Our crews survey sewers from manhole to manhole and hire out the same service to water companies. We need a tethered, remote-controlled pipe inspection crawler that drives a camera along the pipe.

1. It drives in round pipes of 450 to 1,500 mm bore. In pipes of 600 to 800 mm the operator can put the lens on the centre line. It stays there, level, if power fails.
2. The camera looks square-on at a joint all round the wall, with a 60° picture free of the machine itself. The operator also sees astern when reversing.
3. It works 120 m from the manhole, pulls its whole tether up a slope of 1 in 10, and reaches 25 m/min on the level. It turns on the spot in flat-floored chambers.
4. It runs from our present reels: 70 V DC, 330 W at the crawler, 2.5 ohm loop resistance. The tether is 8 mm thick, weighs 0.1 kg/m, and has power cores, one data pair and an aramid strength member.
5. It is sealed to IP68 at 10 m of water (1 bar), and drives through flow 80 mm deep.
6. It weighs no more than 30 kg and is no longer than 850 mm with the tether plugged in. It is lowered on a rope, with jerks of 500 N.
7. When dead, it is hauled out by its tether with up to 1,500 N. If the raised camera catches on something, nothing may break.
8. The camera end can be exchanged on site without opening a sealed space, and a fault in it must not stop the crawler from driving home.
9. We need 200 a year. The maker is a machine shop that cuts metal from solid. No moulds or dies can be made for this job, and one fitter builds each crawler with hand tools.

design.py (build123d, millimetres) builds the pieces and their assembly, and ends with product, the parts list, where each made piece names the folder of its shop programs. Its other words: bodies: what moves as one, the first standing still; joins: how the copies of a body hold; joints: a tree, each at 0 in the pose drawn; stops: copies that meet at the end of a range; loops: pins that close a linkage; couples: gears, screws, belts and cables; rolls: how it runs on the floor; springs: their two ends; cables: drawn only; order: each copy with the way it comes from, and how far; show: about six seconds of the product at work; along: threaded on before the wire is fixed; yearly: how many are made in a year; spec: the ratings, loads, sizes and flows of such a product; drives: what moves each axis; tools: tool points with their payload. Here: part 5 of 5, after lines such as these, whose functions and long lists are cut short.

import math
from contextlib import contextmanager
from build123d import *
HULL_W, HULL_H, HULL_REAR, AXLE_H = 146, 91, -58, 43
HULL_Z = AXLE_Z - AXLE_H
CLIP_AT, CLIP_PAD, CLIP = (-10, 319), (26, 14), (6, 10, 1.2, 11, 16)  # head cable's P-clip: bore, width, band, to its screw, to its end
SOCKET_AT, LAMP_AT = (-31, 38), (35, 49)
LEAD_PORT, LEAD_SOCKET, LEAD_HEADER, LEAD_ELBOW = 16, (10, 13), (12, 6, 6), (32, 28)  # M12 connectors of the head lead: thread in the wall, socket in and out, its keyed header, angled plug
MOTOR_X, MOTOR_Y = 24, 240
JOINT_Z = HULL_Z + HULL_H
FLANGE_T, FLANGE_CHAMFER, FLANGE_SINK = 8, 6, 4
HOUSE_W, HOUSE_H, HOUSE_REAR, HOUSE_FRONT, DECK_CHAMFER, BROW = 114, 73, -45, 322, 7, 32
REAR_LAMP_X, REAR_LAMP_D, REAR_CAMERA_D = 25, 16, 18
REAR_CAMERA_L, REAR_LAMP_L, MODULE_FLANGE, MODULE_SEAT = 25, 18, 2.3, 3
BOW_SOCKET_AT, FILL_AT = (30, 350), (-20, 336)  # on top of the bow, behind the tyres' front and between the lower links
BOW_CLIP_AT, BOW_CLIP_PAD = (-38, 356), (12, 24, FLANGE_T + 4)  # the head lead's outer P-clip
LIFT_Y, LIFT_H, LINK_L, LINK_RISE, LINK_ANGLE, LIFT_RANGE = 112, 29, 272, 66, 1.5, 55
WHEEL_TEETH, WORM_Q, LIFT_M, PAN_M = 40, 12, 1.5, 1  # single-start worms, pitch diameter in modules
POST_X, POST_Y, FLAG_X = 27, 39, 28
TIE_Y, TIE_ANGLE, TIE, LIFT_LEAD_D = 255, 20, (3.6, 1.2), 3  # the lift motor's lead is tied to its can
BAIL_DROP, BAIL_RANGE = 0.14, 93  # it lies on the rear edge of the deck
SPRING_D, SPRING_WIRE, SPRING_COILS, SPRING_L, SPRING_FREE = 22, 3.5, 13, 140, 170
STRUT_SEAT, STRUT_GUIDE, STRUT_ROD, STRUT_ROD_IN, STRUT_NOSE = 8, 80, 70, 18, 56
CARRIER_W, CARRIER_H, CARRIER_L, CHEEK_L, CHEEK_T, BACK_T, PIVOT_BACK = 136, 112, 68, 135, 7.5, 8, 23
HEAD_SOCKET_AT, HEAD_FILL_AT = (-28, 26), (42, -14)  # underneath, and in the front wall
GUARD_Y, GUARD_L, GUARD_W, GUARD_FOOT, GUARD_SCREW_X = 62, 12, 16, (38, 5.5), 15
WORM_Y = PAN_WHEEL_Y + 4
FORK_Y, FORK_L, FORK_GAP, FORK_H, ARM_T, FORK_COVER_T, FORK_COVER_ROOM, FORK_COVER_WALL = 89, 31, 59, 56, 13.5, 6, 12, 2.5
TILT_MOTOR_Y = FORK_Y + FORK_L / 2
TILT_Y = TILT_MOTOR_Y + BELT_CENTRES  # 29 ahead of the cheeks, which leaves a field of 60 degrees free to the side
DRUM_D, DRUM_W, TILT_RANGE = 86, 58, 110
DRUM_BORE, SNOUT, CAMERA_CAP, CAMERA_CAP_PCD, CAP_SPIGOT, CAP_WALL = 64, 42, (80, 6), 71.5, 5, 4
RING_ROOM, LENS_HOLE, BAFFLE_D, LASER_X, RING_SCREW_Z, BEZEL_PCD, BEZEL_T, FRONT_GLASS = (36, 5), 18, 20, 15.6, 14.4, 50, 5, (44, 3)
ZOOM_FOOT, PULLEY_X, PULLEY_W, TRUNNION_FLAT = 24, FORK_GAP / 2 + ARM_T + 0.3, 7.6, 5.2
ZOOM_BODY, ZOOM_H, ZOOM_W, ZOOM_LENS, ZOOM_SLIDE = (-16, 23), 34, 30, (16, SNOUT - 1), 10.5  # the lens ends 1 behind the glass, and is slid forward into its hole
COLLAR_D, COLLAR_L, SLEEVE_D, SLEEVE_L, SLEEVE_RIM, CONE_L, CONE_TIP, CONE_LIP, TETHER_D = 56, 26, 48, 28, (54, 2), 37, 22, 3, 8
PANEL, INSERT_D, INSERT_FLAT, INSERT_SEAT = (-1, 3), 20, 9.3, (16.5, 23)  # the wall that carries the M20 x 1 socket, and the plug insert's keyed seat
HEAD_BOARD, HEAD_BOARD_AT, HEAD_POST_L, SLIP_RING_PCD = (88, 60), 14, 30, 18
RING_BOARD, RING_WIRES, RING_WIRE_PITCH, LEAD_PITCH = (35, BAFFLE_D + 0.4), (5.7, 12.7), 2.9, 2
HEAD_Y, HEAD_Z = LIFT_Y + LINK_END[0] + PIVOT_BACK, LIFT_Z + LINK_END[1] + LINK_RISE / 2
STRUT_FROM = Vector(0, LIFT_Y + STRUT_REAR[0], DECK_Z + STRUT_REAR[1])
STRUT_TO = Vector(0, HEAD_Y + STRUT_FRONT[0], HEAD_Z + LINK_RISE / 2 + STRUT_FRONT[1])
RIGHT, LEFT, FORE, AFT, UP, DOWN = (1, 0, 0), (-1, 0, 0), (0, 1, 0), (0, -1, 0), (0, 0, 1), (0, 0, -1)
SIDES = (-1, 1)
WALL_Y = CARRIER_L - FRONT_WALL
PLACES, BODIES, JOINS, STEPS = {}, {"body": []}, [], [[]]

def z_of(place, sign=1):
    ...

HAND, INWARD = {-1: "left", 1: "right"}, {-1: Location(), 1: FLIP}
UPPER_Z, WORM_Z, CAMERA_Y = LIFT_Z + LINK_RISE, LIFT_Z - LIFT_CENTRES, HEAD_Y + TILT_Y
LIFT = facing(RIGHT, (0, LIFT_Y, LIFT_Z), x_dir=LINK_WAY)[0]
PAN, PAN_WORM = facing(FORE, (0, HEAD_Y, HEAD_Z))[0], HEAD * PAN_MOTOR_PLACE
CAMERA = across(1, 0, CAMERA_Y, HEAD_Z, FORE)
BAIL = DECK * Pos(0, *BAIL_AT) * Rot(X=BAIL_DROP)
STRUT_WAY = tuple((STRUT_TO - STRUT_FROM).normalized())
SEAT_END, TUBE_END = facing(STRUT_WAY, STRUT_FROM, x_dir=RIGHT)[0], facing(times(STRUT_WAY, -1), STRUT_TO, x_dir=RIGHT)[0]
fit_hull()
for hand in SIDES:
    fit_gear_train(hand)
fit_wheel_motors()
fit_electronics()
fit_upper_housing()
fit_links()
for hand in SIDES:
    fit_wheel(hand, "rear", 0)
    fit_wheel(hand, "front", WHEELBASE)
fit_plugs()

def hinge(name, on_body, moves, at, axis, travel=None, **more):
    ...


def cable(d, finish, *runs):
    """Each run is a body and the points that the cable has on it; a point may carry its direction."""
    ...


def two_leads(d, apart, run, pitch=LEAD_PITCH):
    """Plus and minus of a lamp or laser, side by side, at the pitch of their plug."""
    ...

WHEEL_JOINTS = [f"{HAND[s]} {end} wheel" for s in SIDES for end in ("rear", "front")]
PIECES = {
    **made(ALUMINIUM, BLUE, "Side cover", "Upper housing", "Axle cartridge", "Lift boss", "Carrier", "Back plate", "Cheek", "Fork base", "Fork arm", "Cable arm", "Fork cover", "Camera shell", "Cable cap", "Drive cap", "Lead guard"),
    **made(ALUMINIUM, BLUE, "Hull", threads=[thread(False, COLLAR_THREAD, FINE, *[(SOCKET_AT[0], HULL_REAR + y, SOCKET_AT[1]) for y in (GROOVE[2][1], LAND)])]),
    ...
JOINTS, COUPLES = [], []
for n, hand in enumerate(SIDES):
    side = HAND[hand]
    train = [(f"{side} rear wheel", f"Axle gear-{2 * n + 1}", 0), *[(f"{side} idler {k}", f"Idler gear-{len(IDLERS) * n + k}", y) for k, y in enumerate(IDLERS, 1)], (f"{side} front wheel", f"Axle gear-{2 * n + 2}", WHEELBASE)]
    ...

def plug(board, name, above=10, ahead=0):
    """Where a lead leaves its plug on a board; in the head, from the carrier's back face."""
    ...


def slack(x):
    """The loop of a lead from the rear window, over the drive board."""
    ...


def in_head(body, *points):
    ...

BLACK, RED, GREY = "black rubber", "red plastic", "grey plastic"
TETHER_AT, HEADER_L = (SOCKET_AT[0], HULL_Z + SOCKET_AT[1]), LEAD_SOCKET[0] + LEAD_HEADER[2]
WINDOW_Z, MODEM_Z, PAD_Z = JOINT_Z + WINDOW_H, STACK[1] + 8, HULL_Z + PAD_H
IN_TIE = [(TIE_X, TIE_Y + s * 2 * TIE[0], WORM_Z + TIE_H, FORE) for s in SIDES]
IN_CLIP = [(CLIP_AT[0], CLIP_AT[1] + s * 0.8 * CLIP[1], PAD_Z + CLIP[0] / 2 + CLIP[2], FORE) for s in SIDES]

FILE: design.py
IN_BOW_CLIP = [(BOW_CLIP_AT[0] - s * 0.8 * CLIP[1], BOW_CLIP_AT[1], JOINT_Z + BOW_CLIP_PAD[2] + CLIP[0] / 2 + CLIP[2], LEFT) for s in SIDES]
IN_GUARD = [(HEAD_SOCKET_AT[0], y, -CARRIER_H / 2 - LEAD_ELBOW[0], AFT) for y in (GUARD_Y + GUARD_L / 2 + 2, HEAD_SOCKET_AT[1] + LEAD_ELBOW[1])]
CABLES = [
    cable(TETHER_D, "#ff8c0a plastic", ["body", (TETHER_AT[0], HULL_REAR - INSERT_SEAT[0] - 9.5, TETHER_AT[1], AFT), (TETHER_AT[0], HULL_REAR - COLLAR_L - SLEEVE_L - CONE_L, TETHER_AT[1], AFT),
                                        (-22, -181, 92), (0, -210, 87), (38, -242, 70), (85, -279, 55), (150, -335, 24), (230, -410, TETHER_D / 2)]),
    cable(4, RED, ["body", (TETHER_AT[0], HULL_REAR + 14.5, TETHER_AT[1], FORE), (-35, -31, 101), (-40, -19, 110), plug("Power board", "tether", 11)]),
    cable(3.5, RED, ["body", plug("Power board", "converter", 11), (-41, 57, 111), (-41, 69, 100), (-40, 58, 89), (-35, 38, 87), (-26, 22, PAD_Z + 14.5)]),
    cable(4, RED, ["body", (26, 16, PAD_Z + 14.5), (36, 2, 89), (42, -12, 91), (43, -26, 96), (44, -31, 112), (44, -30, 140), (43, -20, 155), plug("Drive board", "supply", 11)]),
    cable(3, GREY, ["body", plug("Power board", "logic", 6.5), (51, 34, 115), (54, 33, 130), (50.5, 25, 147), (48, 19, 153), plug("Drive board", "logic", 6.5)]),
    cable(3, GREY, ["body", plug("Power board", "modem", 8), (44, -2, 117), (42, -6, 129), (30, -8, 135), (14, -12, MODEM_Z + 0.5)]),
    *two_leads(1.2, RIGHT, ["body", (-5, HOUSE_REAR + REAR_CAMERA_L, WINDOW_Z, FORE), *slack(-7), plug("Drive board", "camera", 6.5)], 2 * LEAD_PITCH),
    cable(2.5, BLACK, ["body", (0, HOUSE_REAR + REAR_CAMERA_L, WINDOW_Z, FORE), *slack(-1), plug("Drive board", "camera", 6.5)]),
    cable(3, BLACK, ["body", (LAMP_AT[0], HULL_REAR + 18, HULL_Z + LAMP_AT[1], FORE), (30, -31, 112), (15, -28, 132), (7, -27, 150), (3, -22, 157), plug("Drive board", "pressure lamp", 6.5)]),
    cable(LIFT_LEAD_D, BLACK, ["body", plug("Drive board", "lift motor", 8), (14, 55, 166), (35, 59, 165), (40.5, 80, 152), (40.5, 130, 149), (38, 180, 149), (26, 220, 146), *IN_TIE, (19.5, 283, 145), (10, 293, 145), (0, 280, 145, AFT)]),
    cable(CLIP[0], GREY, ["body", plug("Power board", "head", 10), (0, 73, 105), (-2, 85, 86), (-4, 104, 70), (-5, 200, 66), (-8, 270, 68), *IN_CLIP,
                          (-14, 350, 76), (-30, 362, 88), (-41, 349, 103), (-28, 330, 108), (0, 324, 103), (22, 332, 105), (30, 347, 120), (*BOW_SOCKET_AT, JOINT_Z + FLANGE_T - HEADER_L, UP)]),
    cable(CLIP[0], "#5a5a8c plastic",
          ["body", (BOW_SOCKET_AT[0] - LEAD_ELBOW[1], BOW_SOCKET_AT[1], JOINT_Z + FLANGE_T + LEAD_ELBOW[0], LEFT), (-13, 353, 177), *IN_BOW_CLIP, (-66, 361, 162), (-79, 378, 159)],
          ["carrier", (-99, 430, 152), (-107, 460, 152), (-101, 488, 153), (-82, 503, 150), (-57, 503, 139), (-35, 493, 130.5)],
          in_head("carrier", *IN_GUARD)),
    cable(4, GREY, in_head("carrier", (*HEAD_SOCKET_AT, HEADER_L - CARRIER_H / 2, UP), (-26, 22, -30), (-22, 17, -21), plug("Head board", "head", 7))),
    cable(2.5, BLACK, in_head("carrier", (42.5, WORM_Y, -37), (46.5, 28, -36), (42, 19, -29), (28, 17, -19), plug("Head board", "pan motor", 6.5))),
    cable(3, GREY, in_head("carrier", (0, WALL_Y - HEAD_POST_L, 0, AFT), (0, 16, 5), plug("Head board", "slip ring", 8))),
    cable(3, GREY, in_head("fork", (0, 52, 0, FORE), (0, FORK_Y, 0, FORE), (-5, TILT_MOTOR_Y - 7, 8), (-16, TILT_MOTOR_Y - 4, 10), (-28, TILT_MOTOR_Y - 1, 4), (-41, TILT_MOTOR_Y + 1, 3), (-48, TILT_MOTOR_Y + 9, 2), plug("Fork board", "slip ring", 6))),
    cable(2.5, BLACK, in_head("fork", (-9.5, TILT_MOTOR_Y, -1, LEFT), (-28, TILT_MOTOR_Y, -3), (-41, TILT_MOTOR_Y + 1, -3.5), (-48.5, TILT_MOTOR_Y + 9, -5), (-49, TILT_MOTOR_Y + 18, -4), plug("Fork board", "tilt motor", 6))),
    cable(3, GREY, in_head("fork", plug("Fork board", "camera", 6), (-48.5, TILT_Y - 20, 5), (-49, TILT_Y - 9, 3), (-44.5, TILT_Y - 1.2, 0.3)), in_head("camera", (-36, TILT_Y, 0, RIGHT), plug("Camera board", "lead", 6))),
    cable(1.5, GREY, in_head("camera", (*plug("Camera board", "zoom block", 1.5, -4), AFT), (-17, TILT_Y - 20, 0), (-12, TILT_Y - 23, 0), (-7, TILT_Y - 21, 0), (-5.5, TILT_Y + ZOOM_BODY[0], 0, FORE))),
    *two_leads(0.8, UP, in_head("camera", (*plug("Camera board", "lamp ring", 1.5, 4), FORE), (-14, TILT_Y + 25.5, 11), (-2, TILT_Y + 25.5, 12.7), (4.5, TILT_Y + 28, RING_WIRES[1]),
                                (RING_WIRES[0], TILT_Y + 32, RING_WIRES[1], FORE), (RING_WIRES[0], TILT_Y + SNOUT - RING_ROOM[1], RING_WIRES[1], FORE)), 1.2),
    *two_leads(0.8, UP, in_head("camera", (*plug("Camera board", "left laser", 1.5, 4), FORE), (-LASER_X, TILT_Y + SNOUT - 11, 0, FORE)), 1.2),
    *two_leads(0.8, UP, in_head("camera", (*plug("Camera board", "right laser", 1.5, 4), FORE), (-14, TILT_Y + 25.5, -11), (0, TILT_Y + 26, -12), (11, TILT_Y + 25.5, -7), (15, TILT_Y + 26.5, -1.5), (LASER_X, TILT_Y + SNOUT - 11, 0, FORE)), 1.2),
]
for hand in SIDES:
    side = HAND[hand]
    CABLES += [
        cable(4.5, BLACK, ["body", plug("Drive board", f"{side} motor", 11), (hand * 43, 55, 157), (hand * 45, 70, 142), (hand * 40, 79, 120), (hand * 28, 91, 109), (hand * MOTOR_X, 104.5, 108.4, FORE)]),
        cable(2, BLACK, ["body", (hand * FLAG_X, LIFT_Y, WORM_Z - 0.8, DOWN), (hand * 29, 107, 129), (hand * 31, 94, 128), (hand * 32, 73, 137), (hand * 27, 62, 152), (hand * 20, 60, 180), (hand * 18, 52, 203), (hand * 18, 32, 205), (hand * 18, 24, 188), (hand * 18, 36, 173), (hand * 18, 51, 163), plug("Drive board", f"{side} switch", 6.5)]),
        *two_leads(1.2, RIGHT, ["body", (hand * REAR_LAMP_X, HOUSE_REAR + REAR_LAMP_L, WINDOW_Z, FORE), *slack(hand * 30)[:-1], (hand * 20, -11, 165), plug("Drive board", f"{side} lamp", 6.5)]),
        *two_leads(1.4, (0, 0, -hand), in_head("carrier", (hand * 41, WALL_Y, 39, AFT), (hand * 46, 38, 37), (hand * 47, 24, 36), plug("Head board", f"{side} high lamp", 6.5))),
        *two_leads(1.4, (1, 0, -hand), in_head("carrier", (hand * 41, WALL_Y, -39, AFT), (hand * 44, 47, -28), (hand * 47, 40, -8), (hand * 47, 25, 6), plug("Head board", f"{side} low lamp", 6.5))),
    ]

product = {
    "name": "Sewer inspection crawler",
    "yearly": 200,
    "pieces": PIECES,
    "bodies": BODIES,
    "joins": JOINS,
    "joints": [
        *JOINTS,
        hinge("lift", "body", "lower links", LIFT.position, RIGHT, (0, LIFT_RANGE)),
        hinge("lift worm", "body", "lift worm", (0, LIFT_Y, WORM_Z), FORE),
        hinge("upper links", "body", "upper links", (0, LIFT_Y, UPPER_Z), RIGHT, (0, LIFT_RANGE)),
        hinge("level", "lower links", "carrier", (LIFT * Pos(X=LINK_L)).position, RIGHT, (-LIFT_RANGE, 0)),
        hinge("strut swing", "body", "strut seat", STRUT_FROM, RIGHT, (0, 61)),
        {"name": "strut stroke", "type": "slide", "on": "strut seat", "moves": "strut tube", "at": list(STRUT_TO), "axis": list(STRUT_WAY), "range": [0, 23]},
        hinge("pan", "carrier", "fork", PAN.position, FORE),
        hinge("pan worm", "carrier", "pan worm", PAN_WORM.position, z_of(PAN_WORM)),
        hinge("tilt", "fork", "camera", CAMERA.position, RIGHT, (-TILT_RANGE, TILT_RANGE)),
        hinge("tilt motor shaft", "fork", "tilt motor shaft", (PULLEY_X, HEAD_Y + TILT_MOTOR_Y, HEAD_Z), RIGHT),
        hinge("bail", "body", "bail", BAIL.position, LEFT, (0, BAIL_RANGE), holds_by="hand"),
    ],
    "stops": [
        {"joint": "lift", "at": 0, "between": ["Lower bracket-1", "Lift rest-1"]},
        *[{"joint": "bail", "at": end, "between": ["Bail-1", "Upper housing-1"]} for end in (0, BAIL_RANGE)],
    ],
    "loops": [
        {"between": ["upper links", "carrier"], "at": [0, HEAD_Y - PIVOT_BACK, HEAD_Z + LINK_RISE / 2], "axis": list(RIGHT)},
        {"between": ["strut tube", "carrier"], "at": list(STRUT_TO), "axis": list(RIGHT)},
    ],
    "couples": [
        *COUPLES,
        {"follows": "lift worm", "drive": "lift", "ratio": -WHEEL_TEETH, "between": ["Lift worm-1", "Lift wheel-1"]},
        {"follows": "pan worm", "drive": "pan", "ratio": WHEEL_TEETH, "between": ["Pan worm-1", "Pan wheel-1"]},
        {"follows": "tilt motor shaft", "drive": "tilt", "between": ["Motor pulley-1", "Camera pulley-1"], "belt": "Tilt belt-1"},
    ],
    "springs": [{"copy": "Assist spring-1", "from": ["strut seat", list((SEAT_END * Pos(Z=STRUT_SEAT)).position)], "to": ["strut tube", list((SEAT_END * Pos(Z=STRUT_SEAT + SPRING_L)).position)]}],
    "rolls": {"along": list(FORE), "wheels": [[joint, f"Tyre-{k}"] for k, joint in enumerate(WHEEL_JOINTS, 1)]},
    "drives": [
        *[{"joint": f"{HAND[s]} front wheel", "by": [f"Wheel motor-{n}", f"Wheel motor shaft-{n}"], "rated": 9, "peak": 14, "speed": 306} for n, s in enumerate(SIDES, 1)],
        {"joint": "lift", "by": ["Lift motor-1", "Lift motor shaft-1"], "rated": 45, "peak": 45, "speed": 7},  # the bridge limits the motor to its rated torque
        {"joint": "pan", "by": ["Pan motor-1", "Pan motor shaft-1"], "rated": 0.8, "peak": 1.2, "speed": 60},
        {"joint": "tilt", "by": ["Tilt motor-1", "Tilt motor shaft-1"], "rated": 0.55, "peak": 0.8, "speed": 45},
    ],
    "tools": [{"on": "Camera shell-1", "at": [0, CAMERA_Y + SNOUT, HEAD_Z], "payload_kg": 0}],  # the camera is all that it carries
    "cables": CABLES,
    "order": STEPS[0],
    "show": [
        {"move": {"roll": 250}, "seconds": 1.5},
        {"light": True, "move": {"lift": LIFT_RANGE}, "seconds": 2},
        {"move": {"tilt": 80}, "seconds": 1},
        {"move": {"pan": 360}, "seconds": 2},
        {"move": {"tilt": 0, "lift": 0}, "seconds": 1.5},
    ],
    "spec": {
        "grams": 22500,
        "volts": 70, "watts": 330, "ip": 68,
        "loads": [
            {"on": "Strain ferrule-1", "newtons": 1500, "way": list(AFT)},  # hauled out by its tether
            {"on": "Deck block-1", "newtons": 500, "way": list(UP)},  # lowered by its bail, with a jerk
            {"joint": "lift", "newton_metres": 45},
            {"in": "Hull-1", "bar": 1},
            {"in": "Carrier-1", "bar": 1},
        ],
    },
}
